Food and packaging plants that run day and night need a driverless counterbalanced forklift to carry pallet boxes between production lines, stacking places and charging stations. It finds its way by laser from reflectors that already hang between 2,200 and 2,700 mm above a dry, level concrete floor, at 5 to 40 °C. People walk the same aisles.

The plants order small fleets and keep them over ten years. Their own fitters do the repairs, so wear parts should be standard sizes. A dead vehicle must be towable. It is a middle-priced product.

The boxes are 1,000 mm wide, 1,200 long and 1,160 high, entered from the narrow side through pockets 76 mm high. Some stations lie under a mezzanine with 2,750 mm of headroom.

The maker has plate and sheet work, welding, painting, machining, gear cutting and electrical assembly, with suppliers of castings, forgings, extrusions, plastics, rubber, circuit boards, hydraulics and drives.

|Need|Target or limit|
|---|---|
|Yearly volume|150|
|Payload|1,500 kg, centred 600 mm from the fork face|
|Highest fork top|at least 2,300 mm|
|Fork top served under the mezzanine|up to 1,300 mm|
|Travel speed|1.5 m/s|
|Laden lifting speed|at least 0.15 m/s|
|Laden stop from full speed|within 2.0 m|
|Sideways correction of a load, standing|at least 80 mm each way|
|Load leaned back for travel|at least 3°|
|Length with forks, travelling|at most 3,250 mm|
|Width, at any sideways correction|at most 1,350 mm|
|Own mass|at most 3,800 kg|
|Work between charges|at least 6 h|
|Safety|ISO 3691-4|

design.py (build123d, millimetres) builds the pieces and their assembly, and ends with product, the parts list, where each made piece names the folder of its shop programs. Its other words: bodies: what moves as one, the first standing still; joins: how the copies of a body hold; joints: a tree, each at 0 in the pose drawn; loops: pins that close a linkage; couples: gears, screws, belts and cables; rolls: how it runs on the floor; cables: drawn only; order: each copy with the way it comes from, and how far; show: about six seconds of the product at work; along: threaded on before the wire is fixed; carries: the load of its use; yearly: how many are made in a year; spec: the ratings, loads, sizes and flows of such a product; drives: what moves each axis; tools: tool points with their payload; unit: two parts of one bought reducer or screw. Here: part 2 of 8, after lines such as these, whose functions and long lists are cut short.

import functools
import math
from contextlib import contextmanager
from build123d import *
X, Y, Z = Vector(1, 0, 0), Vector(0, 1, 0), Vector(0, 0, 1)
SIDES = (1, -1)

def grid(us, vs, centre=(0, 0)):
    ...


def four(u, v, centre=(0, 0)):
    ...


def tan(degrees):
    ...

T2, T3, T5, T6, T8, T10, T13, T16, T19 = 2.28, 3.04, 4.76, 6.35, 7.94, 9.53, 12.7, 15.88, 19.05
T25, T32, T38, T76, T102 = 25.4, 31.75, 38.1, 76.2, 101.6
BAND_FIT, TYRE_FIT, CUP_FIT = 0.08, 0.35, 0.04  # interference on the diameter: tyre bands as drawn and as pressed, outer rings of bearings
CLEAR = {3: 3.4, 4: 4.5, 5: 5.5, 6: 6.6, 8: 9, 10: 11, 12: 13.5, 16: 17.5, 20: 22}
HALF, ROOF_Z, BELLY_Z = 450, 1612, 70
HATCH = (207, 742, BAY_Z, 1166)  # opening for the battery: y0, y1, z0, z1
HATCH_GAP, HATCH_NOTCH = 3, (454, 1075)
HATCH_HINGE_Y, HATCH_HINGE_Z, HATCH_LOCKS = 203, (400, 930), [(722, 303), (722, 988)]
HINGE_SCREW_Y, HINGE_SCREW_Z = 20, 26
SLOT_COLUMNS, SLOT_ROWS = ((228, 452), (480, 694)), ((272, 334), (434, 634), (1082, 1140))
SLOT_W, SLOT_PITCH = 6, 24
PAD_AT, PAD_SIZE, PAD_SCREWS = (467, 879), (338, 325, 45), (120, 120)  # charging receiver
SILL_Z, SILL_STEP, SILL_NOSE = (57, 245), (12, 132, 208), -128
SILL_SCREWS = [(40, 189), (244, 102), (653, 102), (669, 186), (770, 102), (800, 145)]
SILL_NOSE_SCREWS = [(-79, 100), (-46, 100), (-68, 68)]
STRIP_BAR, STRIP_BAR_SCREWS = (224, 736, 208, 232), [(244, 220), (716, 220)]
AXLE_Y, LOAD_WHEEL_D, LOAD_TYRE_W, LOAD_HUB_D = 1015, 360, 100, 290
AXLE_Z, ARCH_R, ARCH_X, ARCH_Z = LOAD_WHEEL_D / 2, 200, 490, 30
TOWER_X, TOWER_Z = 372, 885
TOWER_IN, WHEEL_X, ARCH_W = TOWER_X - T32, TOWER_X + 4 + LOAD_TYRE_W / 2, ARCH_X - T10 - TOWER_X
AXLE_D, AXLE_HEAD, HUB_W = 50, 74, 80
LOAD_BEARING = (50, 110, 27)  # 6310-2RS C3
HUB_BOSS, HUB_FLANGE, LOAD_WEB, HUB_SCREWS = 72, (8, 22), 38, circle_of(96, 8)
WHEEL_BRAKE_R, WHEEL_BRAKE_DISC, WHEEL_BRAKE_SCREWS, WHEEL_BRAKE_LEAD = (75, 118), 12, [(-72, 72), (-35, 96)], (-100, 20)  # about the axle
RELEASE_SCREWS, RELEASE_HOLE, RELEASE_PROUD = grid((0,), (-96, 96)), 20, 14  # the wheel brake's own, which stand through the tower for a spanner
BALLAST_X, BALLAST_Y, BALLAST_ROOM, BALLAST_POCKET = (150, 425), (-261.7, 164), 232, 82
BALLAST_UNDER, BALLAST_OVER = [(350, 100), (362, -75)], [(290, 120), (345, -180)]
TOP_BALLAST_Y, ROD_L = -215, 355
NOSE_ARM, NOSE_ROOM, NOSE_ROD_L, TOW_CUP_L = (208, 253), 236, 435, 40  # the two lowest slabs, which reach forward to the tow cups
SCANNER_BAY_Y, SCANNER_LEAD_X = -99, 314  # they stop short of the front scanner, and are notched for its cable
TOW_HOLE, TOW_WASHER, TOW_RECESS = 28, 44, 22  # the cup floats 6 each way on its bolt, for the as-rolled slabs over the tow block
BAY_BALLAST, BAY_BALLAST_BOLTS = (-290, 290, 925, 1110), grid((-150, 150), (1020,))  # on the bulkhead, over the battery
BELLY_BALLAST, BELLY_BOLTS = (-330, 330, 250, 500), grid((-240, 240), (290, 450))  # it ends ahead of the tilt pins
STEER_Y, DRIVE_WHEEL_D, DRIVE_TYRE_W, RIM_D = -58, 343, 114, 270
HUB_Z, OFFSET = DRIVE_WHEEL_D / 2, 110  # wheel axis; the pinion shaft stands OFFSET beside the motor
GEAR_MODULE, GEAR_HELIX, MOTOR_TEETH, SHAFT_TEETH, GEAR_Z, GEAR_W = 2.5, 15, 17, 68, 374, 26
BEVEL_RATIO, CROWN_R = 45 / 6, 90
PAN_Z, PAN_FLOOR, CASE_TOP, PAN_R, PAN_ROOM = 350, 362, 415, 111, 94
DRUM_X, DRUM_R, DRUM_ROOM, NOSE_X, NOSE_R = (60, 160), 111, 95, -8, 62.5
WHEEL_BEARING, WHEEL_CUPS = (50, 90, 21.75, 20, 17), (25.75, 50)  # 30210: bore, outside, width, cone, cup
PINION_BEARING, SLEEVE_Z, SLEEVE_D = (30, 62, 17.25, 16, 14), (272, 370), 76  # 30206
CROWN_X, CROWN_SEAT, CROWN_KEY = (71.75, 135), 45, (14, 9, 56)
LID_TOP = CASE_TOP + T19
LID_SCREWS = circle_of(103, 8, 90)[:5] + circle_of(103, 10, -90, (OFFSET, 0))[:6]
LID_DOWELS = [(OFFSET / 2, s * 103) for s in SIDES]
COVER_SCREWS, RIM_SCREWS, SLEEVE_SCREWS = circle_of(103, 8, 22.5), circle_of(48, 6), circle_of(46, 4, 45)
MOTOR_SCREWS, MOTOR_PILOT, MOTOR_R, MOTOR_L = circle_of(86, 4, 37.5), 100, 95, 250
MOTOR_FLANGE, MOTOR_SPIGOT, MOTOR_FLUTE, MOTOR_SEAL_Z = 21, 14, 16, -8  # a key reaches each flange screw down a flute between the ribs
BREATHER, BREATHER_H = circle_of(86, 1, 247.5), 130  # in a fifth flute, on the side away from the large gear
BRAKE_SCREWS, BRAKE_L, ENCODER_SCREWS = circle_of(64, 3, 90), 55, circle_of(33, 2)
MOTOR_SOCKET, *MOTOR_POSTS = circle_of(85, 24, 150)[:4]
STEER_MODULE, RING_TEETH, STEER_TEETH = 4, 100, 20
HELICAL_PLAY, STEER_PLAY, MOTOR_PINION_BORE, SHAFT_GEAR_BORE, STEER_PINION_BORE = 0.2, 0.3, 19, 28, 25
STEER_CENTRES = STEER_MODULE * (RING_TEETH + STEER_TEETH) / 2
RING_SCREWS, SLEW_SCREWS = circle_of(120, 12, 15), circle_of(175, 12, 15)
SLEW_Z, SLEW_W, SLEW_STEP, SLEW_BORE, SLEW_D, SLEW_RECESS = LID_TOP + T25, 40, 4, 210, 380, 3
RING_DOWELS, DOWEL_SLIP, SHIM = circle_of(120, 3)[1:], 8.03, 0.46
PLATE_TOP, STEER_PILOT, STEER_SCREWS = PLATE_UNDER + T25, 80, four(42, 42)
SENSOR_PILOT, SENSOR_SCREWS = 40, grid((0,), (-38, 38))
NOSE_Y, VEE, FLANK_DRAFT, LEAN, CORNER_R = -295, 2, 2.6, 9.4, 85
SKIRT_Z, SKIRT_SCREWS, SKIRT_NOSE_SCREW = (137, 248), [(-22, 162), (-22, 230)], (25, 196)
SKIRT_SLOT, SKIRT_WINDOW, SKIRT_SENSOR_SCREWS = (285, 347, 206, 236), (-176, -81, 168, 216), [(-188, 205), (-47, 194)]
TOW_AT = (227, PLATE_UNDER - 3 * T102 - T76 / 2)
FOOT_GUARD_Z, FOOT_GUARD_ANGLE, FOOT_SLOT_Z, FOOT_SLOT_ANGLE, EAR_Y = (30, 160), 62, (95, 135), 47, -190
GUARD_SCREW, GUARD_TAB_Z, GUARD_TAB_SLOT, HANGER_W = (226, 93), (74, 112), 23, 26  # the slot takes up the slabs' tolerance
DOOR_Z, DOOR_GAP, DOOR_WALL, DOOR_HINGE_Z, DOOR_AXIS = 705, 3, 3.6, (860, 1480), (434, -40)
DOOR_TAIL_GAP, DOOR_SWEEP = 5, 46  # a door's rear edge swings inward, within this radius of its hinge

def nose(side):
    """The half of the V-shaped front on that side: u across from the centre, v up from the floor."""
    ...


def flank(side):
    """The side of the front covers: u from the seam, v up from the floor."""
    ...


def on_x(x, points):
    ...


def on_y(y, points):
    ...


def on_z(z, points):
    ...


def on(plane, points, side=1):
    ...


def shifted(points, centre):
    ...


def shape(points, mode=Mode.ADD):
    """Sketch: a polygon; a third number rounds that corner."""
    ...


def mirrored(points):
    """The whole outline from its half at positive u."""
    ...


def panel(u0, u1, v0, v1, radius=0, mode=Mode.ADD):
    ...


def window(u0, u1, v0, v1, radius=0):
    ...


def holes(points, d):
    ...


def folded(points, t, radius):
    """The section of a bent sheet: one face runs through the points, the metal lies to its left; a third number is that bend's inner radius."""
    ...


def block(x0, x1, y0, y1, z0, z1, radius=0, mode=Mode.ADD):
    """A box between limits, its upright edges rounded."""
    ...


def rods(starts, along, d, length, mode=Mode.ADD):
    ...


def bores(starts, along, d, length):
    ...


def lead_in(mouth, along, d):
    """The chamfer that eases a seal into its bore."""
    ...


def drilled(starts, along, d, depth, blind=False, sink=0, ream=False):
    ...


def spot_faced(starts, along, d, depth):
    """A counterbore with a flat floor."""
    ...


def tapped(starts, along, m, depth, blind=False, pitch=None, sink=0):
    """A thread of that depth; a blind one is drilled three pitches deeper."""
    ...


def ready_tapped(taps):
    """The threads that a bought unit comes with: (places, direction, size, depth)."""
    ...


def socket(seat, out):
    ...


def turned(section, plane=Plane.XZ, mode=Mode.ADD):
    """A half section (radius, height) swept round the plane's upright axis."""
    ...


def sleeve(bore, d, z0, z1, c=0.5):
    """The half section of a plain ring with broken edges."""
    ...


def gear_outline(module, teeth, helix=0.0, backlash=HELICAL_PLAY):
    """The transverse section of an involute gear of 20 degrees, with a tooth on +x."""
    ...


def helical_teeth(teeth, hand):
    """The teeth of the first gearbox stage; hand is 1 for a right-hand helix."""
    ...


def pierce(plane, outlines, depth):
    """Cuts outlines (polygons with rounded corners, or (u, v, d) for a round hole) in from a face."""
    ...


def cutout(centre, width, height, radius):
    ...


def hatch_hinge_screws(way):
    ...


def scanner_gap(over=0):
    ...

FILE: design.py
# ======================================================================== Ballast and load wheels

def nose_slab(y0, bolts):
    """A slab beside the drive unit, from y0 back to the bulkhead."""
    (x0, x1), y1 = BALLAST_X, BALLAST_Y[1]
    with BuildPart() as plate:
        with BuildSketch():
            shape([(x0, y0), (x1, y0, 80), (x1, y1), (x0 + 70, y1), (x0 + 70, 60), (x0, 60)])
            holes([(0, STEER_Y)], 2 * BALLAST_ROOM)
            holes([(STEER_CENTRES, STEER_Y)], 2 * BALLAST_POCKET)
            holes([DOOR_AXIS], 2 * DOOR_SWEEP)
        extrude(amount=T102 / 2, both=True)
        drilled(on_z(T102 / 2, bolts), -Z, CLEAR[20], T102)
    return plate.part


def make_front_ballast():
    return nose_slab(BALLAST_Y[0], BALLAST_UNDER + BALLAST_OVER)


def make_top_ballast():
    return nose_slab(TOP_BALLAST_Y, BALLAST_OVER)


def low_slab(t, towed):
    """A slab under the front ballast; its arm passes between drive unit and scanner to the back of the tow cup."""
    (x0, x1), y1, (inner, outer), x, y = BALLAST_X, BALLAST_Y[1], NOSE_ARM, SCANNER_LEAD_X, SCANNER_BAY_Y
    front = lambda u: (u, NOSE_Y + (T5 + TOW_CUP_L) / math.cos(math.radians(VEE)) + u * tan(VEE))
    with BuildPart() as plate:
        with BuildSketch():
            shape([front(inner), front(outer), (outer, y, 20), (x - 18, y), (x - 18, y + 47, 15), (x + 15, y + 47, 15), (x + 15, y), (x1, y),
                   (x1, y1), (x0 + 70, y1), (x0 + 70, 60), (inner, 60)])
            holes([(0, STEER_Y)], 2 * NOSE_ROOM)
            holes([(STEER_CENTRES, STEER_Y)], 44)  # for the key of the pinion's screw
        extrude(amount=t / 2, both=True)
        drilled(on_z(t / 2, BALLAST_UNDER), -Z, CLEAR[20], t)
        if towed:
            tapped(on(nose(1).offset(-T5 - TOW_CUP_L), [(TOW_AT[0], 0)]), -nose(1).z_dir, 16, 32, blind=True)
    return plate.part


def make_nose_ballast():
    return low_slab(T102, False)


def make_tow_block():
    return low_slab(T76, True)


def make_bay_ballast():
    with BuildPart() as plate:
        with BuildSketch(Plane.XZ):
            panel(*BAY_BALLAST, 15)
        extrude(amount=-T76)
        drilled(on_y(T76, BAY_BALLAST_BOLTS), -Y, CLEAR[16], T76)
    return plate.part


def threaded_rod(length):
    return turned_piece([(0, 0), (9, 0), (10, 1), (10, length - 1), (9, length), (0, length)])


def make_ballast_rod():
    return threaded_rod(ROD_L)


def make_nose_rod():
    return threaded_rod(NOSE_ROD_L)


def make_belly_ballast():
    with BuildPart() as plate:
        with BuildSketch():
            panel(*BELLY_BALLAST, 15)
        extrude(amount=T76)
        drilled(on_z(T76, BELLY_BOLTS), -Z, CLEAR[16], T76)
    return plate.part


HUB_SEAT = LOAD_BEARING[1] - CUP_FIT
HUB_BORE = [(49, HUB_W / 2 - LOAD_BEARING[2]), (HUB_SEAT / 2, HUB_W / 2 - LOAD_BEARING[2]), (HUB_SEAT / 2, HUB_W / 2 - 1), (HUB_SEAT / 2 + 1, HUB_W / 2), (HUB_BOSS - 1, HUB_W / 2),
            (HUB_BOSS - 0.02, HUB_W / 2 - 1)]
LOAD_HUB_SECTION = [*HUB_BORE, (HUB_BOSS - 0.02, HUB_FLANGE[1]), (112, HUB_FLANGE[1]), (112, HUB_FLANGE[0]), (HUB_BOSS - 0.02, HUB_FLANGE[0]), *[(r, -z) for r, z in HUB_BORE[::-1]]]
LOAD_RIM_SECTION = [(HUB_BOSS, HUB_FLANGE[1] + 1), (HUB_BOSS + 1, HUB_FLANGE[1]), (122, HUB_FLANGE[1]), (124, -LOAD_TYRE_W / 2), (LOAD_HUB_D / 2 - 1, -LOAD_TYRE_W / 2),
                    ((LOAD_HUB_D + TYRE_FIT) / 2, 3 - LOAD_TYRE_W / 2), ((LOAD_HUB_D + TYRE_FIT) / 2, LOAD_TYRE_W / 2 - 3), (LOAD_HUB_D / 2 - 1, LOAD_TYRE_W / 2), (128, LOAD_TYRE_W / 2),
                    (122, LOAD_WEB), (HUB_BOSS + 1, LOAD_WEB), (HUB_BOSS, LOAD_WEB - 1)]
AXLE_END, AXLE_SEAT = TOWER_IN + 1 - WHEEL_X, ARCH_X - 10 - WHEEL_X
AXLE_SECTION = [(0, AXLE_END), (AXLE_D / 2 - 1.5, AXLE_END), (AXLE_D / 2 - 0.01, AXLE_END + 3), (AXLE_D / 2 - 0.01, HUB_W / 2), (31, HUB_W / 2), (31, AXLE_SEAT),
                (AXLE_HEAD / 2, AXLE_SEAT), (AXLE_HEAD / 2, AXLE_SEAT + 5), (AXLE_HEAD / 2 - 1, AXLE_SEAT + 6), (0, AXLE_SEAT + 6)]
AXLE_SPACER_SECTION = sleeve(AXLE_D + 0.2, 62, 0, WHEEL_X - HUB_W / 2 - TOWER_X)
HUB_SPACER_SECTION = sleeve(AXLE_D + 0.2, 62, 0, HUB_W - 2 * LOAD_BEARING[2])


def turned_piece(section):
    with BuildPart() as piece:
        turned(section)
    return piece.part


def tapped_ring(section, taps):
    with BuildPart() as piece:
        turned(section)
        ready_tapped(taps)
    return piece.part


def make_load_hub():
    with BuildPart() as hub:
        turned(LOAD_HUB_SECTION)
        drilled(on_z(HUB_FLANGE[1], HUB_SCREWS), -Z, CLEAR[10], HUB_FLANGE[1] - HUB_FLANGE[0])
    return hub.part


def make_load_rim():
    with BuildPart() as rim:
        turned(LOAD_RIM_SECTION)
        drilled(on_z(LOAD_WEB, HUB_SCREWS), -Z, CLEAR[10], LOAD_WEB - HUB_FLANGE[1])
    return rim.part


WHEEL_BRAKE_BACK, WHEEL_BRAKE_FACE = TOWER_X - WHEEL_X, HUB_FLANGE[0] - WHEEL_BRAKE_DISC
WHEEL_BRAKE_TAPS = [(on_z(WHEEL_BRAKE_BACK, [(u, s * v) for u, v in WHEEL_BRAKE_SCREWS for s in SIDES]), Z, 10, 22)]
WHEEL_DISC_TAPS = [(on_z(HUB_FLANGE[0], HUB_SCREWS), -Z, 10, WHEEL_BRAKE_DISC)]


def make_wheel_brake():
    """Magnet, springs and fixed discs; it is centred on the axle's spacer and fills the rim. Its two release screws draw the armature back, for towing without power."""
    (a, b), plate = WHEEL_BRAKE_R, -HUB_W / 2 - 3
    with BuildPart() as brake:
        turned([(31.1, WHEEL_BRAKE_BACK), (b, WHEEL_BRAKE_BACK), (b, WHEEL_BRAKE_FACE - 0.3), (a, WHEEL_BRAKE_FACE - 0.3), (a, plate), (31.1, plate)])
        with BuildSketch(Plane.XY.offset(WHEEL_BRAKE_BACK)):
            with Locations(*RELEASE_SCREWS):
                RegularPolygon(6.5, 6, major_radius=False)
        extrude(amount=-T32 - RELEASE_PROUD)
        ready_tapped(WHEEL_BRAKE_TAPS)
    return brake.part


def make_wheel_brake_disc():
    return tapped_ring(sleeve(2 * WHEEL_BRAKE_R[0], 2 * WHEEL_BRAKE_R[1], WHEEL_BRAKE_FACE, HUB_FLANGE[0]), WHEEL_DISC_TAPS)


AXLE_SINK = 17


def make_axle():
    """One screw through it, turned from outside, draws it to the tower."""
    head = [Vector(0, 0, AXLE_SEAT + 6)]
    with BuildPart() as axle:
        turned(AXLE_SECTION)
        drilled(head, -Z, CLEAR[16], AXLE_SEAT + 6 - AXLE_END)
        spot_faced(head, -Z, 26, AXLE_SINK)
    return axle.part


def make_axle_nut():
    with BuildPart() as plate:
        with BuildSketch():
            Circle(40)
        extrude(amount=T19)
        tapped([Vector(0, 0, T19)], -Z, 16, T19)
    return plate.part


def make_axle_spacer():
    return turned_piece(AXLE_SPACER_SECTION)


def make_hub_spacer():
    return turned_piece(HUB_SPACER_SECTION)


def end_washer(d, m, t):
    with BuildPart() as washer:
        with BuildSketch():
            Circle(d / 2)
            holes([(0, 0)], CLEAR[m])
        extrude(amount=t)
    return washer.part


def make_keeper_plate():
    return end_washer(72, 16, T8)


def tyre(d, width, free_bore):
    bore = free_bore + TYRE_FIT - BAND_FIT  # its steel band is drawn stretched over the rim
    with BuildPart() as band:
        turned([(bore / 2, -width / 2), (bore / 2 + 8, -width / 2), (d / 2, 4 - width / 2, 5), (d / 2, width / 2 - 4, 5), (bore / 2 + 8, width / 2), (bore / 2, width / 2)])
    return band.part


def make_load_tyre():
    return tyre(LOAD_WHEEL_D, LOAD_TYRE_W, LOAD_HUB_D)


def ball_ring(bore, d, width, outer, split=None, z0=0.0):
    """One ring of a sealed ball bearing; the balls go with the inner ring."""
    mid, ball = split or (bore + d) / 4, min(width, (d - bore) / 2) / 4
    with BuildPart() as ring:
        turned(sleeve(2 * mid + 0.1, d, z0, z0 + width, 0.8) if outer else sleeve(bore, 2 * mid - 0.1, z0, z0 + width, 0.8))
        with Locations((0, 0, (width + z0) / 2)):
            Torus(mid, ball + 0.1 * outer, mode=Mode.SUBTRACT if outer else Mode.ADD)
    return ring.part


def make_load_bearing_inner():
    return ball_ring(*LOAD_BEARING, False)


def make_load_bearing_outer():
    return ball_ring(*LOAD_BEARING, True)


# ======================================================================== Drive and steering unit, all of it

ABOUT_WHEEL = Plane((0, 0, HUB_Z), Z, Y)  # half sections about the wheel's axis: radius, then x
SLEEVE_SEAT = PAN_FLOOR - 60
FILLER, FILLER_SEAT = Vector(OFFSET + PAN_R - 2, 0, GEAR_Z + GEAR_W / 2), 25  # filled to this hole, the helical gears dip into the oil
CASE_COVER_T, CASE_SPIGOT, CUP_MOUTH, FLANGE_SEAT, NECK = 12, 10, 72, 112, 54


def stadium(radius):
    with Locations((OFFSET / 2, 0)):
        SlotOverall(OFFSET + 2 * radius, 2 * radius)


def gear_case_outside(stock=0.0):
    """The casting's outside, parted at y = 0; stock goes on the three faces that are machined, with their draft."""
    draft, (x0, x1) = tan(1.5), DRUM_X
    lean = (stock > 0) * draft
    nose_end, mouth = NOSE_X - stock - lean * NOSE_R, x1 + stock + lean * DRUM_R
    with BuildPart() as body:
        turned([(0, nose_end), (NOSE_R, nose_end), (NOSE_R, x0, 4), (DRUM_R, x0 + 4, 8), (DRUM_R, mouth), (0, mouth)], ABOUT_WHEEL)
        if stock:
            with BuildSketch():
                shape([(nose_end, 0), (nose_end + 120 * lean, -120), (mouth - 120 * lean, -120), (mouth, 0), (mouth - 120 * lean, 120), (nose_end + 120 * lean, 120)])
            extrude(amount=PAN_Z, mode=Mode.INTERSECT)
        for level, height, flare in ((HUB_Z + 60, PAN_Z - 8 - HUB_Z - 60, 0), (PAN_Z - 8, 13, 45)):
            with BuildSketch(Plane.XY.offset(level)):
                shape([(x0 + 5, 0), (x0 + 7, -NECK, 30), (x1 - 5, -NECK, 30), (x1 - 3, 0), (x1 - 5, NECK, 30), (x0 + 7, NECK, 30)])
            extrude(amount=height, dir=Z, taper=-flare)
        with BuildPart():
            with BuildSketch(Plane.XY.offset(PAN_Z - 5)):
                stadium(PAN_R)
            extrude(amount=90)
            with BuildSketch(Plane.YZ):
                shape(mirrored([(0, PAN_Z), (PAN_R + 1, PAN_Z + draft * PAN_R), (PAN_R + 1, CASE_TOP + stock), (0, CASE_TOP + stock + lean * PAN_R)]))
            extrude(amount=300, both=True, mode=Mode.INTERSECT)
    return body.part


def gear_case_room(stock=0.0, past=1.0):
    """The oil room, as the core forms it with that stock in the seats; it runs past the three openings."""
    cup, (back1, back2), x1 = (WHEEL_BEARING[1] - CUP_FIT) / 2 - stock, WHEEL_CUPS, DRUM_X[1]
    lean = (stock > 0) * tan(3)
    with BuildPart() as room:
        turned([(0, NOSE_X - past - lean * cup), (cup, NOSE_X - past), (cup, back1 - stock, stock), (39, back1 - stock), (39, back2 + stock), (cup, back2 + stock, stock), (cup, CUP_MOUTH),
                (DRUM_ROOM - 3, CUP_MOUTH + 2, 6), (DRUM_ROOM - 3, x1 - CASE_SPIGOT - 2), (DRUM_ROOM - stock, x1 - CASE_SPIGOT - 2), (DRUM_ROOM - stock, x1 + past),
                (0, x1 + past + lean * DRUM_ROOM)], ABOUT_WHEEL)
        rods([Vector(OFFSET, 0, HUB_Z + 60)], Z, SLEEVE_D + 2, SLEEVE_SEAT - HUB_Z - 60)
        rods([Vector(OFFSET, 0, SLEEVE_SEAT)], Z, SLEEVE_D - 2 * stock, PAN_FLOOR + 5 - SLEEVE_SEAT)
        with BuildPart() as pan:
            with BuildSketch(Plane.XY.offset(PAN_FLOOR + 2.5)):
                stadium(PAN_ROOM)
            extrude(amount=CASE_TOP + past + lean * PAN_ROOM - PAN_FLOOR - 2.5)
            fillet(pan.edges().group_by(Axis.Z)[0], 6)
            if stock:
                with BuildSketch(Plane.YZ):
                    shape(mirrored([(PAN_R, PAN_Z), (PAN_R, CASE_TOP + past - lean * (PAN_R - PAN_ROOM)), (0, CASE_TOP + past + lean * PAN_ROOM)]))
                extrude(amount=300, both=True, mode=Mode.INTERSECT)
    return room.part


def make_gear_case():
    with BuildPart() as case:
        add(gear_case_outside())
        add(gear_case_room(), mode=Mode.SUBTRACT)
        bores([Vector(OFFSET, 0, PAN_FLOOR)], Z, FLANGE_SEAT, 5)
        lead_in(Vector(DRUM_X[1], 0, HUB_Z), -X, 2 * DRUM_ROOM)
        lead_in(Vector(NOSE_X, 0, HUB_Z), X, WHEEL_BEARING[1] - CUP_FIT)
        tapped(on_z(CASE_TOP, LID_SCREWS), -Z, 8, 20, blind=True)
        drilled(on_z(CASE_TOP, LID_DOWELS), -Z, 8, 16, blind=True, ream=True)
        tapped(on_z(PAN_FLOOR, shifted(SLEEVE_SCREWS, (OFFSET, 0))), -Z, 6, 14, blind=True)
        tapped(on_x(DRUM_X[1], shifted(COVER_SCREWS, (0, HUB_Z))), -X, 8, 20, blind=True)
        bores([FILLER], X, FILLER_SEAT, 5)
        tapped([FILLER], -X, 16, PAN_R - PAN_ROOM, pitch=1.5)
    return case.part


LID_SINK, LID_SINK_D = 9, 14.5


def make_gear_case_lid():
    """It is set on the case with liquid flange sealant. The motor's screws end blind in it; those of the ring gear go in with thread sealant."""
    with BuildPart() as lid:
        with BuildSketch():
            Circle(140)
            stadium(PAN_R)
            holes([(0, 0)], MOTOR_PILOT)
        extrude(amount=T19)
        lead_in(Vector(0, 0, T19), -Z, MOTOR_PILOT)
        drilled(on_z(T19, LID_SCREWS), -Z, CLEAR[8], T19)
        tapped(on_z(T19, MOTOR_SCREWS), -Z, 8, 11, blind=True)
        tapped(on_z(T19, BREATHER), -Z, 10, T19, pitch=1)
        bores(on_z(T19, LID_SCREWS), -Z, LID_SINK_D, LID_SINK)
        drilled(on_z(T19, LID_DOWELS), -Z, DOWEL_SLIP, T19, ream=True)
        drilled(on_z(T19, RING_DOWELS), -Z, 8, T19, ream=True)
        tapped(on_z(T19, RING_SCREWS), -Z, 10, T19)
    return lid.part


CASE_COVER_SECTION = [(0, -2), (82, -2), (84, -CASE_SPIGOT), (DRUM_ROOM - 1.5, -CASE_SPIGOT), (DRUM_ROOM - 0.04, 1.5 - CASE_SPIGOT), (DRUM_ROOM - 0.04, -7), (DRUM_ROOM - 2.4, -7),
                      (DRUM_ROOM - 2.4, -3), (DRUM_ROOM - 0.04, -3), (DRUM_ROOM - 0.04, 0), (DRUM_R, 0), (DRUM_R, CASE_COVER_T - 2), (DRUM_R - 2, CASE_COVER_T), (0, CASE_COVER_T)]
OIL_PLUGS = [(0, -70)]  # the drain


def make_gear_case_cover():
    with BuildPart() as cover:
        turned(CASE_COVER_SECTION)
        drilled(on_z(CASE_COVER_T, COVER_SCREWS), -Z, CLEAR[8], CASE_COVER_T)
        tapped(on_z(CASE_COVER_T, OIL_PLUGS), -Z, 16, CASE_COVER_T + 2, pitch=1.5)
    return cover.part


def make_oil_plug():
    with BuildPart() as plug:
        turned([(0, -12), (8, -12), (8, 0), (10.5, 0), (10.5, 3), (0, 3)])
        with BuildSketch(Plane.XY.offset(3)):
            RegularPolygon(4, 6, major_radius=False)
        extrude(amount=-7, mode=Mode.SUBTRACT)
    return plug.part


def make_cover_o_ring():
    with BuildPart() as ring:
        Torus(DRUM_ROOM - 1.2, 1.5)
    return ring.part


def make_motor_o_ring():
    with BuildPart() as ring:
        Torus(MOTOR_PILOT / 2 - 1.2, 1.5)
    return ring.part


def make_breather():
    """A standpipe with a sintered filter in its cap; splashed oil runs back down it."""
    with BuildPart() as breather:
        turned([(3, -10), (5, -10), (5, 0), (7, 0), (7, 4), (5, 4), (5, BREATHER_H - 22), (7, BREATHER_H - 22), (7, BREATHER_H), (0, BREATHER_H), (0, BREATHER_H - 10), (3, BREATHER_H - 10)])
        bores([Vector(-7, 0, BREATHER_H - 15)], X, 3, 14)
        hexagon(6, BREATHER_H - 6, BREATHER_H, Mode.SUBTRACT)
    return breather.part


RIM_WEB, SHAFT_FLANGE, SEAL_LAND, SHAFT_PILOT = (-43, -27), -12, 70, 60
CONE1_BACK = WHEEL_CUPS[0] - WHEEL_BEARING[2]
RIM_SECTION = [(SHAFT_PILOT / 2, RIM_WEB[0] + 1), (SHAFT_PILOT / 2 + 1, RIM_WEB[0]), (119, RIM_WEB[0]), (123, -DRIVE_TYRE_W / 2), (RIM_D / 2 - 1, -DRIVE_TYRE_W / 2),
               ((RIM_D + TYRE_FIT) / 2, 3 - DRIVE_TYRE_W / 2), ((RIM_D + TYRE_FIT) / 2, DRIVE_TYRE_W / 2 - 3), (RIM_D / 2 - 1, DRIVE_TYRE_W / 2), (123, DRIVE_TYRE_W / 2), (121, RIM_WEB[1] + 6),
               (115, RIM_WEB[1]), (SHAFT_PILOT / 2 + 1, RIM_WEB[1]), (SHAFT_PILOT / 2, RIM_WEB[1] - 1)]
WHEEL_SHAFT_SECTION = [(0, -40), (SHAFT_PILOT / 2 - 1, -40), (SHAFT_PILOT / 2 - 0.02, -39), (SHAFT_PILOT / 2 - 0.02, RIM_WEB[1]), (62, RIM_WEB[1]), (62, SHAFT_FLANGE),
                       (SEAL_LAND / 2, SHAFT_FLANGE), (SEAL_LAND / 2, CONE1_BACK - 2), (SEAL_LAND / 2 - 1, CONE1_BACK), (WHEEL_BEARING[0] / 2 + 0.01, CONE1_BACK),
                       (WHEEL_BEARING[0] / 2 + 0.01, CROWN_X[0] - 2), (WHEEL_BEARING[0] / 2 - 0.6, CROWN_X[0] - 1), (CROWN_SEAT / 2 - 0.01, CROWN_X[0] - 1),
                       (CROWN_SEAT / 2 - 0.01, CROWN_X[1] - 2), (CROWN_SEAT / 2 - 1, CROWN_X[1] - 1), (0, CROWN_X[1] - 1)]
KEY_Z, KEYWAY_DEPTH = 103, 5.5
# The fitter faces both spacers to set the taper bearings' preload; drawn at their nominal length
WHEEL_SPACER_SECTION = sleeve(WHEEL_BEARING[0] + 0.2, 60, CONE1_BACK + WHEEL_BEARING[3], CROWN_X[0] - WHEEL_BEARING[3])
PINION_CONES = (SLEEVE_Z[0] - 2, SLEEVE_Z[1])
PINION_CUPS = (PINION_CONES[0] + PINION_BEARING[2], PINION_CONES[1] - PINION_BEARING[2])
PINION_SPACER_SECTION = sleeve(PINION_BEARING[0] + 0.2, 38, PINION_CONES[0] + PINION_BEARING[3], PINION_CONES[1] - PINION_BEARING[3])
CUP_R = (PINION_BEARING[1] - CUP_FIT) / 2
SLEEVE_SECTION = [(27, PINION_CUPS[0]), (CUP_R, PINION_CUPS[0]), (CUP_R, SLEEVE_Z[0] + 1), (CUP_R + 1, SLEEVE_Z[0]), (SLEEVE_D / 2 - 1, SLEEVE_Z[0]),
                  (SLEEVE_D / 2 - 0.015, SLEEVE_Z[0] + 2), (SLEEVE_D / 2 - 0.015, PAN_FLOOR + SHIM), (55, PAN_FLOOR + SHIM), (55, SLEEVE_Z[1] - 0.5), (54.5, SLEEVE_Z[1]),
                  (CUP_R + 1, SLEEVE_Z[1]), (CUP_R, SLEEVE_Z[1] - 1), (CUP_R, PINION_CUPS[1]), (27, PINION_CUPS[1])]
KEYS = {15: (5, 2.3), 19: (6, 2.8), 25: (8, 3.3), 28: (8, 3.3), 45: (14, 3.8)}  # DIN 6885: shaft, key width, depth in the hub


def keyed_bore(d, z0, z1, keys=1):
    width, deep = KEYS[d]
    bores([Vector(0, 0, z0)], Z, d, z1 - z0)
    block((1 - keys) * (d / 2 + deep), d / 2 + deep, -width / 2, width / 2, z0, z1, mode=Mode.SUBTRACT)


def shaft_key(d, z0, z1):
    width, deep = KEYS[d]
    block(0, d / 2 + deep - 0.3, -width / 2, width / 2, z0, z1)


def make_drive_rim():
    with BuildPart() as rim:
        turned(RIM_SECTION)
        drilled(on_z(RIM_WEB[0], RIM_SCREWS), Z, CLEAR[12], RIM_WEB[1] - RIM_WEB[0])
    return rim.part


def make_drive_tyre():
    return tyre(DRIVE_WHEEL_D, DRIVE_TYRE_W, RIM_D)


def make_wheel_shaft():
    with BuildPart() as shaft:
        turned(WHEEL_SHAFT_SECTION)
        for s in SIDES:
            with BuildSketch(Plane.YZ.offset(s * (CROWN_SEAT / 2 - KEYWAY_DEPTH))):
                with Locations((0, KEY_Z)):
                    SlotOverall(CROWN_KEY[2], CROWN_KEY[0], rotation=90)
            extrude(amount=10 * s, mode=Mode.SUBTRACT)
        tapped(on_z(RIM_WEB[1], RIM_SCREWS), Z, 12, SHAFT_FLANGE - RIM_WEB[1])
        tapped([Vector(0, 0, CROWN_X[1] - 1)], -Z, 16, 30, blind=True)
    return shaft.part

def make_crown_key():
    with BuildPart() as key:
        with BuildSketch():
            SlotOverall(CROWN_KEY[2], CROWN_KEY[0])
        extrude(amount=CROWN_KEY[1])
        chamfer(key.edges().group_by(Axis.Z)[0] + key.edges().group_by(Axis.Z)[-1], 0.5)
    return key.part


def make_wheel_seal():
    with BuildPart() as seal:
        a, b = SEAL_LAND / 2, WHEEL_BEARING[1] / 2
        turned([(a + 1, 0), (b, 0), (b, 10), (b - 2, 10), (b - 2, 2), (a + 3, 2), (a + 3, 8), (a, 8), (a, 6)])
    return seal.part


# From the data sheets: corner radius, roller diameter, rollers, angles of race and rollers, apex, and the rollers' distance from it
WHEEL_ROLLERS, PINION_ROLLERS = (1.5, 9.4, 20, 15.996, 14.12, -127.99, 143.474), (1, 7.5, 16, 13.856, 11.927, -100.123, 111.295)


def taper_cup(bore, d, width, cone, cup, corner, roller, count, angle, lean, apex, reach):
    """Outer ring of a taper roller bearing, its back on z = 0."""
    return turned_piece([(0.04 - apex * tan(angle), 0), (d / 2, 0, corner), (d / 2, cup), (0.04 + (cup - apex) * tan(angle), cup)])


def taper_cone(bore, d, width, cone, cup, corner, roller, count, angle, lean, apex, reach):
    """Inner ring with its rollers and cage, its back on z = width."""
    taper, long, low, high = angle - lean, 0.68 * cone, width - 0.87 * cone, width - 0.19 * cone
    r_low, r_high = ((z - apex) * tan(lean - taper) + 0.05 for z in (low, high))
    cage, flare = (bore + d) / 4 + 0.2 * roller, 0.41 * cone * tan(lean)
    with BuildPart() as ring:
        with Locations((0, 0, (low + high) / 2)):
            Cone(cage - flare, cage + flare, 0.82 * cone)
            Cone(cage - flare - 0.12 * roller, cage + flare - 0.12 * roller, 0.82 * cone, mode=Mode.SUBTRACT)
        with Locations(*[Rot(0, 0, 360 * k / count) * Pos(0, 0, apex) * Rot(0, lean, 0) * Pos(0, 0, reach) for k in range(count)]):
            Cone((reach - long / 2) * tan(taper), (reach + long / 2) * tan(taper), long)
        turned([(bore / 2, width - cone), (r_low + 0.12 * roller, width - cone), (r_low + 0.12 * roller, low), (r_low, low), (r_high, high), (r_high + 0.35 * roller, high),
                (r_high + 0.35 * roller, width), (bore / 2, width, corner)])
    return ring.part


def make_wheel_bearing_cup():
    return taper_cup(*WHEEL_BEARING, *WHEEL_ROLLERS)


def make_wheel_bearing_cone():
    return taper_cone(*WHEEL_BEARING, *WHEEL_ROLLERS)


def make_pinion_bearing_cup():
    return taper_cup(*PINION_BEARING, *PINION_ROLLERS)


def make_pinion_bearing_cone():
    return taper_cone(*PINION_BEARING, *PINION_ROLLERS)


def make_wheel_spacer():
    return turned_piece(WHEEL_SPACER_SECTION)


def make_pinion_spacer():
    return turned_piece(PINION_SPACER_SECTION)


def make_pinion_sleeve():
    with BuildPart() as cartridge:
        turned(SLEEVE_SECTION)
        drilled(on_z(SLEEVE_Z[1], SLEEVE_SCREWS), -Z, CLEAR[6], SLEEVE_Z[1] - PAN_FLOOR - SHIM, sink=13.5)
    return cartridge.part


def shim(bore, d, screw_holes=()):
    """The fitter picks each shim from 0.3 to 0.76, to the bevel pair's marked distance and its backlash; drawn at the middle size"""
    with BuildPart() as ring:
        with BuildSketch():
            Circle(d / 2)
            holes([(0, 0)], bore)
            if screw_holes:
                holes(screw_holes, CLEAR[6])
        extrude(amount=SHIM)
    return ring.part


def make_pinion_shim():
    return shim(SLEEVE_D + 0.4, 110, SLEEVE_SCREWS)


def make_crown_shim():
    return shim(CROWN_SEAT + 0.4, 64)


BEVEL_FACE = 28


def make_crown_wheel():
    """Drawn to its pitch cone."""
    cone = lambda r: OFFSET - r / BEVEL_RATIO
    x0, x1 = CROWN_X[0] + SHIM, CROWN_X[1]
    with BuildPart() as wheel:
        turned([(0, x0), (33, x0), (33, x0 + 6), (CROWN_R - 4, x0 + 8), (CROWN_R, x0 + 12), (CROWN_R, cone(CROWN_R)), (CROWN_R - BEVEL_FACE, cone(CROWN_R - BEVEL_FACE)),
                (CROWN_R - BEVEL_FACE - 4, x0 + 20), (38, x0 + 20), (36, x1), (0, x1)])
        keyed_bore(CROWN_SEAT, x0, x1, keys=2)
    return wheel.part


PINION_THREAD, PINION_NUT_H = 25, 10.5
PINION_KEY, PINION_KEY_X, PINION_KEY_Z = (8, 7, 25), SHAFT_GEAR_BORE / 2 - 4, GEAR_Z - 2


def make_pinion_key():
    with BuildPart() as key:
        block(0, PINION_KEY[1], -PINION_KEY[0] / 2, PINION_KEY[0] / 2, 0, PINION_KEY[2])
        chamfer(key.edges().filter_by(Axis.Z), 0.3)
    return key.part


def make_bevel_pinion():
    """Drawn to its pitch cone."""
    low, high, top = CROWN_R - BEVEL_FACE, CROWN_R, GEAR_Z + GEAR_W - 1
    with BuildPart() as shaft:
        turned([(0, HUB_Z + low), (low / BEVEL_RATIO - 0.2, HUB_Z + low), (high / BEVEL_RATIO - 0.2, HUB_Z + high), (high / BEVEL_RATIO - 0.2, PINION_CONES[0] - 5),
                (19, PINION_CONES[0] - 5), (19, PINION_CONES[0]), (15.01, PINION_CONES[0]), (15.01, PINION_CONES[1] - 1), (SHAFT_GEAR_BORE / 2, PINION_CONES[1] - 1), (SHAFT_GEAR_BORE / 2, top),
                (PINION_THREAD / 2, top), (PINION_THREAD / 2, top + PINION_NUT_H + 2), (0, top + PINION_NUT_H + 2)])
        block(PINION_KEY_X, SHAFT_GEAR_BORE, -PINION_KEY[0] / 2, PINION_KEY[0] / 2, PINION_KEY_Z, PINION_KEY_Z + PINION_KEY[2], mode=Mode.SUBTRACT)
    return shaft.part


def make_pinion_nut():
    with BuildPart() as nut:
        turned(sleeve(PINION_THREAD, 40, 0, PINION_NUT_H))
        with BuildSketch():
            with PolarLocations(20, 4):
                Rectangle(5, 5)
        extrude(amount=PINION_NUT_H, mode=Mode.SUBTRACT)
    return nut.part


GEAR_HUB = GEAR_Z - PINION_CONES[1]


def tip_radius(module, teeth, helix=0):
    return module * teeth / math.cos(math.radians(helix)) / 2 + module


def gear_blank(bore, tip, width, hub=0, hub_d=0):
    """Half section of a gear blank, with a hub under it."""
    low = [(bore / 2, 0.5 - hub), (bore / 2 + 0.5, -hub), (hub_d / 2, -hub), (hub_d / 2, 0)] if hub else [(bore / 2, 0.5), (bore / 2 + 0.5, 0)]
    return low + [(tip, 0), (tip, width), (bore / 2 + 0.5, width), (bore / 2, width - 0.5)]


MOTOR_PINION_SECTION = gear_blank(MOTOR_PINION_BORE, tip_radius(GEAR_MODULE, MOTOR_TEETH, GEAR_HELIX), GEAR_W)
SHAFT_GEAR_SECTION = gear_blank(SHAFT_GEAR_BORE, tip_radius(GEAR_MODULE, SHAFT_TEETH, GEAR_HELIX), GEAR_W, GEAR_HUB, 42)
STEER_W, SENSOR_W, SENSOR_BORE = 24, 18, 15
STEER_PINION_SECTION = gear_blank(STEER_PINION_BORE, tip_radius(STEER_MODULE, STEER_TEETH), STEER_W)
SENSOR_PINION_SECTION = gear_blank(SENSOR_BORE, tip_radius(STEER_MODULE, STEER_TEETH), SENSOR_W)


def gear(teeth, section):
    with BuildPart() as wheel:
        turned(section)
        width = max(z for r, z in section)
        with BuildPart(mode=Mode.SUBTRACT):
            rods([Vector()], Z, 2 * max(r for r, z in section) + 2, width)
            bores([Vector()], Z, 2 * min(r for r, z in section) + 4, width)
        with BuildPart():
            add(teeth)
            bores([Vector()], Z, 2 * min(r for r, z in section) + 3, width)
    return wheel.part


def make_motor_pinion():
    with BuildPart() as pinion:
        add(gear(helical_teeth(MOTOR_TEETH, 1), MOTOR_PINION_SECTION))
        keyed_bore(MOTOR_PINION_BORE, 0, GEAR_W)
    return pinion.part


def make_shaft_gear():
    with BuildPart() as wheel:
        add(gear(helical_teeth(SHAFT_TEETH, -1), SHAFT_GEAR_SECTION))
        keyed_bore(SHAFT_GEAR_BORE, -GEAR_HUB, GEAR_W)
    return wheel.part


def make_steering_pinion():
    with BuildPart() as pinion:
        add(gear(Solid.extrude(gear_outline(STEER_MODULE, STEER_TEETH, backlash=STEER_PLAY), Z * STEER_W), STEER_PINION_SECTION))
        keyed_bore(STEER_PINION_BORE, 0, STEER_W)
    return pinion.part


def make_sensor_pinion():
    with BuildPart() as pinion:
        add(gear(Solid.extrude(gear_outline(STEER_MODULE, STEER_TEETH, backlash=STEER_PLAY), Z * SENSOR_W), SENSOR_PINION_SECTION))
        keyed_bore(SENSOR_BORE, 0, SENSOR_W)
    return pinion.part


RING_BORE = 196
RING_SPIGOT = [(SLEW_BORE / 2 - 0.1, T25), (SLEW_BORE / 2 - 0.1, T32 - 1), (SLEW_BORE / 2 - 1, T32), (RING_BORE / 2, T32)]  # it centres the gear in the slewing ring


def make_steering_gear():
    with BuildPart() as ring:
        extrude(gear_outline(STEER_MODULE, RING_TEETH, backlash=STEER_PLAY), amount=T25, dir=Z)
        turned([(RING_BORE / 2, T25), *RING_SPIGOT])
        bores([Vector()], Z, RING_BORE, T25)
        drilled(on_z(T25, RING_DOWELS), -Z, DOWEL_SLIP, T25, ream=True)
        drilled(on_z(T25, RING_SCREWS), -Z, CLEAR[10], T25)
    return ring.part


def make_pinion_washer():
    return end_washer(30, 6, T3)


def make_gear_washer():
    return end_washer(38, 8, T5)


SLEW_TAPS = [(on_z(SLEW_W + SLEW_STEP, SLEW_SCREWS), -Z, 12, 30)]


def make_slewing_ring_inner():
    with BuildPart() as ring:
        turned(sleeve(SLEW_BORE, 293.8, 0, SLEW_W, 1))
        with Locations((0, 0, (SLEW_W + SLEW_STEP) / 2)):
            Torus(147, 10)
        bores(on_z(0, RING_SCREWS), Z, CLEAR[10], SLEW_W)
    return ring.part


def make_slewing_ring_outer():
    with BuildPart() as ring:
        turned(sleeve(294, SLEW_D, SLEW_STEP, SLEW_W + SLEW_STEP, 1))
        with Locations((0, 0, (SLEW_W + SLEW_STEP) / 2)):
            Torus(147, 10.1, mode=Mode.SUBTRACT)
        ready_tapped(SLEW_TAPS)
    return ring.part


MOTOR_TAPS = [(on_z(MOTOR_L, BRAKE_SCREWS), -Z, 8, 18)]
MOTOR_TIP = GEAR_Z + 1 - LID_TOP
ROTOR_TAPS = [([Vector(0, 0, MOTOR_TIP)], Z, 6, 16)]


def make_traction_motor():
    """Housing with its end shields and stator, flange face on z = 0. It unbolts from above, and lifts out through the slewing ring with its pinion."""
    spigot, groove = MOTOR_PILOT / 2 - 0.02, MOTOR_PILOT / 2 - 2.4
    with BuildPart() as motor:
        turned([(12.55, -MOTOR_SPIGOT), (spigot - 1, -MOTOR_SPIGOT), (spigot, 1 - MOTOR_SPIGOT), (spigot, MOTOR_SEAL_Z - 2), (groove, MOTOR_SEAL_Z - 2), (groove, MOTOR_SEAL_Z + 2),
                (spigot, MOTOR_SEAL_Z + 2), (spigot, 0), (MOTOR_R, 0), (MOTOR_R, MOTOR_FLANGE), (MOTOR_R - 7, MOTOR_FLANGE), (MOTOR_R - 7, MOTOR_L - MOTOR_FLANGE),
                (MOTOR_R, MOTOR_L - MOTOR_FLANGE), (MOTOR_R, MOTOR_L), (12.55, MOTOR_L), (12.55, MOTOR_L - 22), (74, MOTOR_L - 22), (74, MOTOR_L - 55), (48, MOTOR_L - 55), (48, 55),
                (74, 55), (74, 22), (12.55, 22)])
        with BuildSketch(Plane.XY.offset(MOTOR_FLANGE)):
            with PolarLocations(MOTOR_R - 5, 24):
                Rectangle(9, 4)
        extrude(amount=MOTOR_L - 2 * MOTOR_FLANGE)
        rods(on_z(MOTOR_L, MOTOR_POSTS), Z, 16, 22)
        socket(Vector(*MOTOR_SOCKET, MOTOR_L), Z)
        bores(on_z(MOTOR_FLANGE, MOTOR_SCREWS) + on_z(0, BREATHER), Z, MOTOR_FLUTE, MOTOR_L)
        bores(on_z(0, MOTOR_SCREWS), Z, CLEAR[8], MOTOR_FLANGE)
        ready_tapped(MOTOR_TAPS)
    return motor.part


def make_traction_rotor():
    with BuildPart() as rotor:
        shoulder = GEAR_Z + GEAR_W - LID_TOP
        turned([(0, MOTOR_TIP), (9.5, MOTOR_TIP), (9.5, shoulder), (12.5, shoulder), (12.5, 22.1), (17, 22.1), (17, 55), (47.5, 55), (47.5, MOTOR_L - 55), (17, MOTOR_L - 55),
                (17, MOTOR_L - 22.1), (12.5, MOTOR_L - 22.1), (12.5, MOTOR_L + 30), (6, MOTOR_L + 30), (6, MOTOR_L + BRAKE_L + 22), (0, MOTOR_L + BRAKE_L + 22)])
        shaft_key(MOTOR_PINION_BORE, MOTOR_TIP + 2, shoulder - 2)
        block(0, 15, -4, 4, MOTOR_L + 6, MOTOR_L + 28)
        ready_tapped(ROTOR_TAPS)
    return rotor.part


BRAKE_TAPS = [(on_z(BRAKE_L, ENCODER_SCREWS), -Z, 4, 10)]


def make_brake():
    with BuildPart() as magnet:
        turned([(56, 0), (74, 0), (74, BRAKE_L - 2), (72, BRAKE_L), (22, BRAKE_L), (22, 12.3), (56, 12.3)])
        bores(on_z(0, BRAKE_SCREWS), Z, CLEAR[8], BRAKE_L)
        ready_tapped(BRAKE_TAPS)
    return magnet.part


def make_brake_disc():
    with BuildPart() as disc:
        turned([(0, 0.15), (55, 0.15), (55, 12.15), (20, 12.15), (20, 30), (0, 30)])
        keyed_bore(25, 0, 30)
    return disc.part


def make_traction_encoder():
    with BuildPart() as encoder:
        turned([(6.05, 0), (39, 0), (39, 3), (28, 3), (28, 34), (26, 36), (0, 36), (0, 24), (6.05, 24)])
        bores(on_z(0, ENCODER_SCREWS), Z, CLEAR[4], 3)
    return encoder.part


STEER_SHOULDER, STEER_SOCKET = LID_TOP + 1 + STEER_W - PLATE_TOP, Vector(0, 28, 262)
STEER_SHAFT_TAPS = [([Vector(0, 0, STEER_SHOULDER - STEER_W + 1)], Z, 8, 20)]


def make_steering_motor():
    with BuildPart() as motor:
        turned([(16.05, STEER_SHOULDER + 4), (STEER_PILOT / 2 - 2, STEER_SHOULDER + 4), (STEER_PILOT / 2 - 0.02, STEER_SHOULDER + 8), (STEER_PILOT / 2 - 0.02, 0), (50, 0), (50, 105),
                (46, 108), (46, 250), (42, 262), (0, 262), (0, 40.1), (40, 40.1), (40, 19.9), (16.05, 19.9)])
        with BuildPart():
            block(-54, 54, -54, 54, 0, 12, 10)
            bores([Vector()], Z, 70, 12)
        bores(on_z(0, STEER_SCREWS), Z, CLEAR[8], 12)
        socket(STEER_SOCKET, Z)
    return motor.part


def make_steering_shaft():
    tip = STEER_SHOULDER - STEER_W + 1
    with BuildPart() as shaft:
        turned([(0, tip), (12.5, tip), (12.5, STEER_SHOULDER), (16, STEER_SHOULDER), (16, 20), (39, 20), (39, 40), (0, 40)])
        shaft_key(25, tip + 1, STEER_SHOULDER - 2)
        ready_tapped(STEER_SHAFT_TAPS)
    return shaft.part


SENSOR_PINION_Z = LID_TOP + 4
SENSOR_SHOULDER = SENSOR_PINION_Z + SENSOR_W - PLATE_TOP
SENSOR_SHAFT_TAPS = [([Vector(0, 0, SENSOR_SHOULDER - SENSOR_W + 1)], Z, 6, 16)]


def make_steering_encoder():
    with BuildPart() as encoder:
        turned([(9.05, -50), (SENSOR_PILOT / 2 - 1, -50), (SENSOR_PILOT / 2 - 0.02, -48), (SENSOR_PILOT / 2 - 0.02, 0), (46, 0), (46, 6), (29, 6), (29, 66), (27, 68), (0, 68), (0, 30.1),
                (21, 30.1), (21, 24.9), (9.05, 24.9)])
        bores(on_z(0, SENSOR_SCREWS), Z, CLEAR[6], 6)
    return encoder.part


def make_steering_encoder_shaft():
    tip = SENSOR_SHOULDER - SENSOR_W + 1
    with BuildPart() as shaft:
        turned([(0, tip), (SENSOR_BORE / 2, tip), (SENSOR_BORE / 2, SENSOR_SHOULDER), (9, SENSOR_SHOULDER), (9, 25), (20, 25), (20, 30), (0, 30)])
        shaft_key(SENSOR_BORE, tip + 1, SENSOR_SHOULDER - 2)
        ready_tapped(SENSOR_SHAFT_TAPS)
    return shaft.part


# ======================================================================== Skirt, sills, battery doors

def plan_corner(inset=0.0):
    """Where the front and the side of the covers would meet, seen from above."""
    front, side = NOSE_Y + inset / math.cos(math.radians(VEE)), HALF - inset / math.cos(math.radians(FLANK_DRAFT))
    x = (side + front * tan(FLANK_DRAFT)) / (1 - tan(VEE) * tan(FLANK_DRAFT))
    return x, front + x * tan(VEE), front, side


def make_skirt():
    x, y, front, side = plan_corner()
    with BuildPart() as skirt:
        with BuildSketch(Plane.XY.offset(SKIRT_Z[0])):
            folded([(tan(FLANK_DRAFT) - side, -1), (-x, y), (0, front, 6), (x, y), (side - tan(FLANK_DRAFT), -1)], T5, CORNER_R - T5)
        extrude(amount=SKIRT_Z[1] - SKIRT_Z[0])
        u0, u1, v0, v1 = SKIRT_SLOT
        for s in SIDES:
            pierce(nose(s), [cutout((s * (u0 + u1) / 2, (v0 + v1) / 2), u1 - u0, v1 - v0, 14), (s * TOW_AT[0], TOW_AT[1], 58)], T5)
            drilled(on(flank(s), SKIRT_SCREWS, s), -flank(s).z_dir, CLEAR[8], T5)
        u0, u1, v0, v1 = SKIRT_WINDOW
        pierce(nose(-1), [cutout(((u0 + u1) / 2, (v0 + v1) / 2), u1 - u0, v1 - v0, 4)] + [(u, v, CLEAR[6]) for u, v in SKIRT_SENSOR_SCREWS], T5)
        pierce(nose(1), [(43, 169, 12)], T5)
        tapped(on(nose(1), [SKIRT_NOSE_SCREW]), -nose(1).z_dir, 6, T5)
    return skirt.part


FOOT_GUARD_R = (STEER_Y - NOSE_Y) * math.cos(math.radians(VEE)) - T5


def make_foot_guard():
    """A rolled strip about the steering axis, welded to the skirt in the middle and screwed to a hanger at each end."""
    z0, z1 = FOOT_GUARD_Z
    with BuildPart() as guard:
        for low, high, start, end in ((z0, FOOT_SLOT_Z[0], -FOOT_GUARD_ANGLE, FOOT_GUARD_ANGLE), (FOOT_SLOT_Z[1], z1, -FOOT_GUARD_ANGLE, FOOT_GUARD_ANGLE),
                                      (z0, z1, -FOOT_GUARD_ANGLE, -FOOT_SLOT_ANGLE), (z0, z1, FOOT_SLOT_ANGLE, FOOT_GUARD_ANGLE)):
            with BuildSketch(Plane.XZ.rotated((0, 0, start - 90))):
                panel(FOOT_GUARD_R - T6, FOOT_GUARD_R, low, high)
            revolve(axis=Axis.Z, revolution_arc=end - start)
    return guard.part


GUARD_END = Vector(0, -FOOT_GUARD_R).rotate(Axis.Z, FOOT_GUARD_ANGLE - 1) + Y * STEER_Y  # where a tab's back meets the strip


def make_guard_tab():
    x, z = GUARD_SCREW
    with BuildPart() as tab:
        with BuildSketch(Plane.XZ):
            shape([(GUARD_END.X, GUARD_TAB_Z[0]), (x + HANGER_W / 2, GUARD_TAB_Z[0], 3), (x + HANGER_W / 2, GUARD_TAB_Z[1], 3), (GUARD_END.X, GUARD_TAB_Z[1])])
            with Locations(GUARD_SCREW):
                SlotOverall(GUARD_TAB_SLOT, CLEAR[8], rotation=90, mode=Mode.SUBTRACT)
        extrude(amount=T6 / 2, both=True)
    return tab.part


def make_guard_hanger():
    with BuildPart() as hanger:
        with BuildSketch(Plane.XZ):
            shape(mirrored([(HANGER_W / 2, GUARD_TAB_Z[0], 3), (HANGER_W / 2, TOW_AT[1] - T76 / 2)]))
        extrude(amount=-T13)
        tapped([Vector(0, 0, GUARD_SCREW[1])], Y, 8, T13)
    return hanger.part


TOW_CUP_SECTION = [(TOW_HOLE / 2, -TOW_CUP_L), (33, -TOW_CUP_L), (34, 1 - TOW_CUP_L), (34, 0), (29, 0), (29, -TOW_RECESS), (TOW_HOLE / 2, -TOW_RECESS)]


def make_tow_cup():
    """Its bolt holds the skirt to the tow block; a towing eye goes in the bolt's place."""
    return turned_piece(TOW_CUP_SECTION)


def make_tow_washer():
    return end_washer(TOW_WASHER, 16, T8)


SKIRT_SENSOR_TAPS = [(on_z(0, SKIRT_SENSOR_SCREWS), -Z, 6, 8)]


def make_floor_spot():
    """A red warning lamp behind the skirt's window, drawn in the skirt's face coordinates."""
    u0, u1, v0, v1 = SKIRT_WINDOW
    with BuildPart() as lamp:
        with BuildSketch():
            panel(u0 - 18, -38, v0 - 4, v1 + 8, 4)
            window(u0 - 2, u1 + 2, v0 - 8, v1 + 2)
        extrude(amount=-10)
        block(u0 - 18, -38, v0 - 4, v1 + 8, -10, -14, 4)
        ready_tapped(SKIRT_SENSOR_TAPS)
    return lamp.part


def make_floor_spot_lens():
    u0, u1, v0, v1 = SKIRT_WINDOW
    with BuildPart() as lens:
        block(u0 + 24, u1 - 2, v0 + 2, v1 - 10, -10, -3, 4)
    return lens.part


def make_sill():
    (z0, z1), (step, low, high) = SILL_Z, SILL_STEP
    with BuildPart() as cover:
        with BuildSketch(Plane.YZ):
            shape([(SILL_NOSE, z0, 5), (AXLE_Y - ARCH_R - 1, z0), (AXLE_Y - ARCH_R - 1, high - 8), (STRIP_BAR[1] + 4, high - 8), (STRIP_BAR[1] + 4, high - 4),
                   (step, high - 4, 5), (step, low, 8), (SILL_NOSE, low, 5)])
            scanner_gap(2)
            holes(SILL_SCREWS, CLEAR[8])
            holes(SILL_NOSE_SCREWS, CLEAR[6])
        extrude(amount=T5)
    return cover.part


def make_sill_bumper():
    """A rubber block behind the nose of each sill."""
    with BuildPart() as bumper:
        with BuildSketch(Plane.YZ):
            panel(SILL_NOSE - 10, -10, SILL_Z[0] - 7, SILL_STEP[1], 6)
            holes(SILL_NOSE_SCREWS, 7.5)
        extrude(amount=10)
    return bumper.part


def make_rubbing_strip():
    with BuildPart() as strip:
        with BuildSketch(Plane.YZ):
            panel(*STRIP_BAR, 2)
            holes(STRIP_BAR_SCREWS, CLEAR[8])
        extrude(amount=T5)
    return strip.part


def slanted_slots(y0, y1, z0, z1, lean):
    """A field of slots at 45 degrees; lean is 1 where they rise toward the forks."""
    mid, half_y, half_z = ((y0 + y1) / 2, (z0 + z1) / 2), (y1 - y0 - SLOT_W) / 2, (z1 - z0 - SLOT_W) / 2
    count = int((half_y + half_z) / SLOT_PITCH)
    for k in range(-count, count + 1):
        low, high = max(-half_z, -half_y - k * SLOT_PITCH), min(half_z, half_y - k * SLOT_PITCH)
        if high - low > 12:
            with Locations((mid[0] + lean * (k * SLOT_PITCH + (low + high) / 2), mid[1] + (low + high) / 2)):
                SlotCenterToCenter((high - low) * math.sqrt(2), SLOT_W, rotation=lean * 45, mode=Mode.SUBTRACT)


def battery_door(side):
    y0, y1, z0, z1 = HATCH[0] + HATCH_GAP, HATCH[1] - HATCH_GAP, HATCH[2] + HATCH_GAP, HATCH[3] - HATCH_GAP
    with BuildPart() as door:
        with BuildSketch(Plane.YZ):
            shape([(y0, z0, 3), (y1, z0, 3), (y1, HATCH_NOTCH[1], 3), (*HATCH_NOTCH, 3), (HATCH_NOTCH[0], z1, 3), (y0, z1, 3)])
            for column, lean in zip(SLOT_COLUMNS, SIDES):
                for row in SLOT_ROWS[:2]:
                    slanted_slots(column[0] + 10 * (lean > 0), column[1], *row, lean)
            slanted_slots(SLOT_COLUMNS[0][0], HATCH_NOTCH[0] - 20, *SLOT_ROWS[2], 1)
            holes(HATCH_LOCKS, 19.3)
            if side > 0:
                holes(four(*PAD_SCREWS, PAD_AT), CLEAR[6])
                holes([(PAD_AT[0], PAD_AT[1] + 110)], 36)
            holes(hatch_hinge_screws(1), CLEAR[5])
        extrude(amount=T3)
    return door.part


def make_charger_door():
    return battery_door(1)


def make_battery_door():
    return battery_door(-1)


def hatch_hinge(moving):
    """One leaf of a surface hinge, 80 long along x, on the panel z = 0; the moving leaf lies toward +y."""
    way = 1 if moving else -1
    with BuildPart() as leaf:
        block(-40, 40, way * 9.2, way * 32, 0, 6, 3)
        for x0, x1 in ((-19.8, 19.8),) if moving else ((-40, -20), (20, 40)):
            block(x0, x1, 0, way * 12, 2, 9)
            rods([Vector(x0, 0, 10)], X, 17, x1 - x0)
        (bores if moving else rods)([Vector(-40, 0, 10)], X, 6.1 if moving else 6, 80)
        bores(on_z(0, grid((-HINGE_SCREW_Z, HINGE_SCREW_Z), (way * HINGE_SCREW_Y,))), Z, CLEAR[5], 6)
    return leaf.part


def make_hatch_hinge_fixed():
    return hatch_hinge(False)


def make_hatch_hinge_moving():
    return hatch_hinge(True)


def hexagon(flats, z0, z1, mode=Mode.ADD):
    with BuildSketch(Plane.XY.offset(z0), mode=Mode.PRIVATE) as section:
        RegularPolygon(flats / 2, 6, major_radius=False)
    extrude(section.sketch, amount=z1 - z0, mode=mode)


def make_quarter_turn():
    with BuildPart() as lock:
        turned([(0, -T13), (9.5, -T13), (9.5, 0), (14, 0), (14, 3), (11, 7), (7, 7), (7, 1), (0, 1)])
        block(-3.5, 3.5, -3.5, 3.5, 1, 6)
        block(-4, 4, -4, 4, -T13, -T13 - 5)
    return lock.part


def make_quarter_turn_nut():
    with BuildPart() as nut:
        hexagon(24, -T3 - 4, -T3)
        bores([Vector()], -Z, 19, 10)
    return nut.part
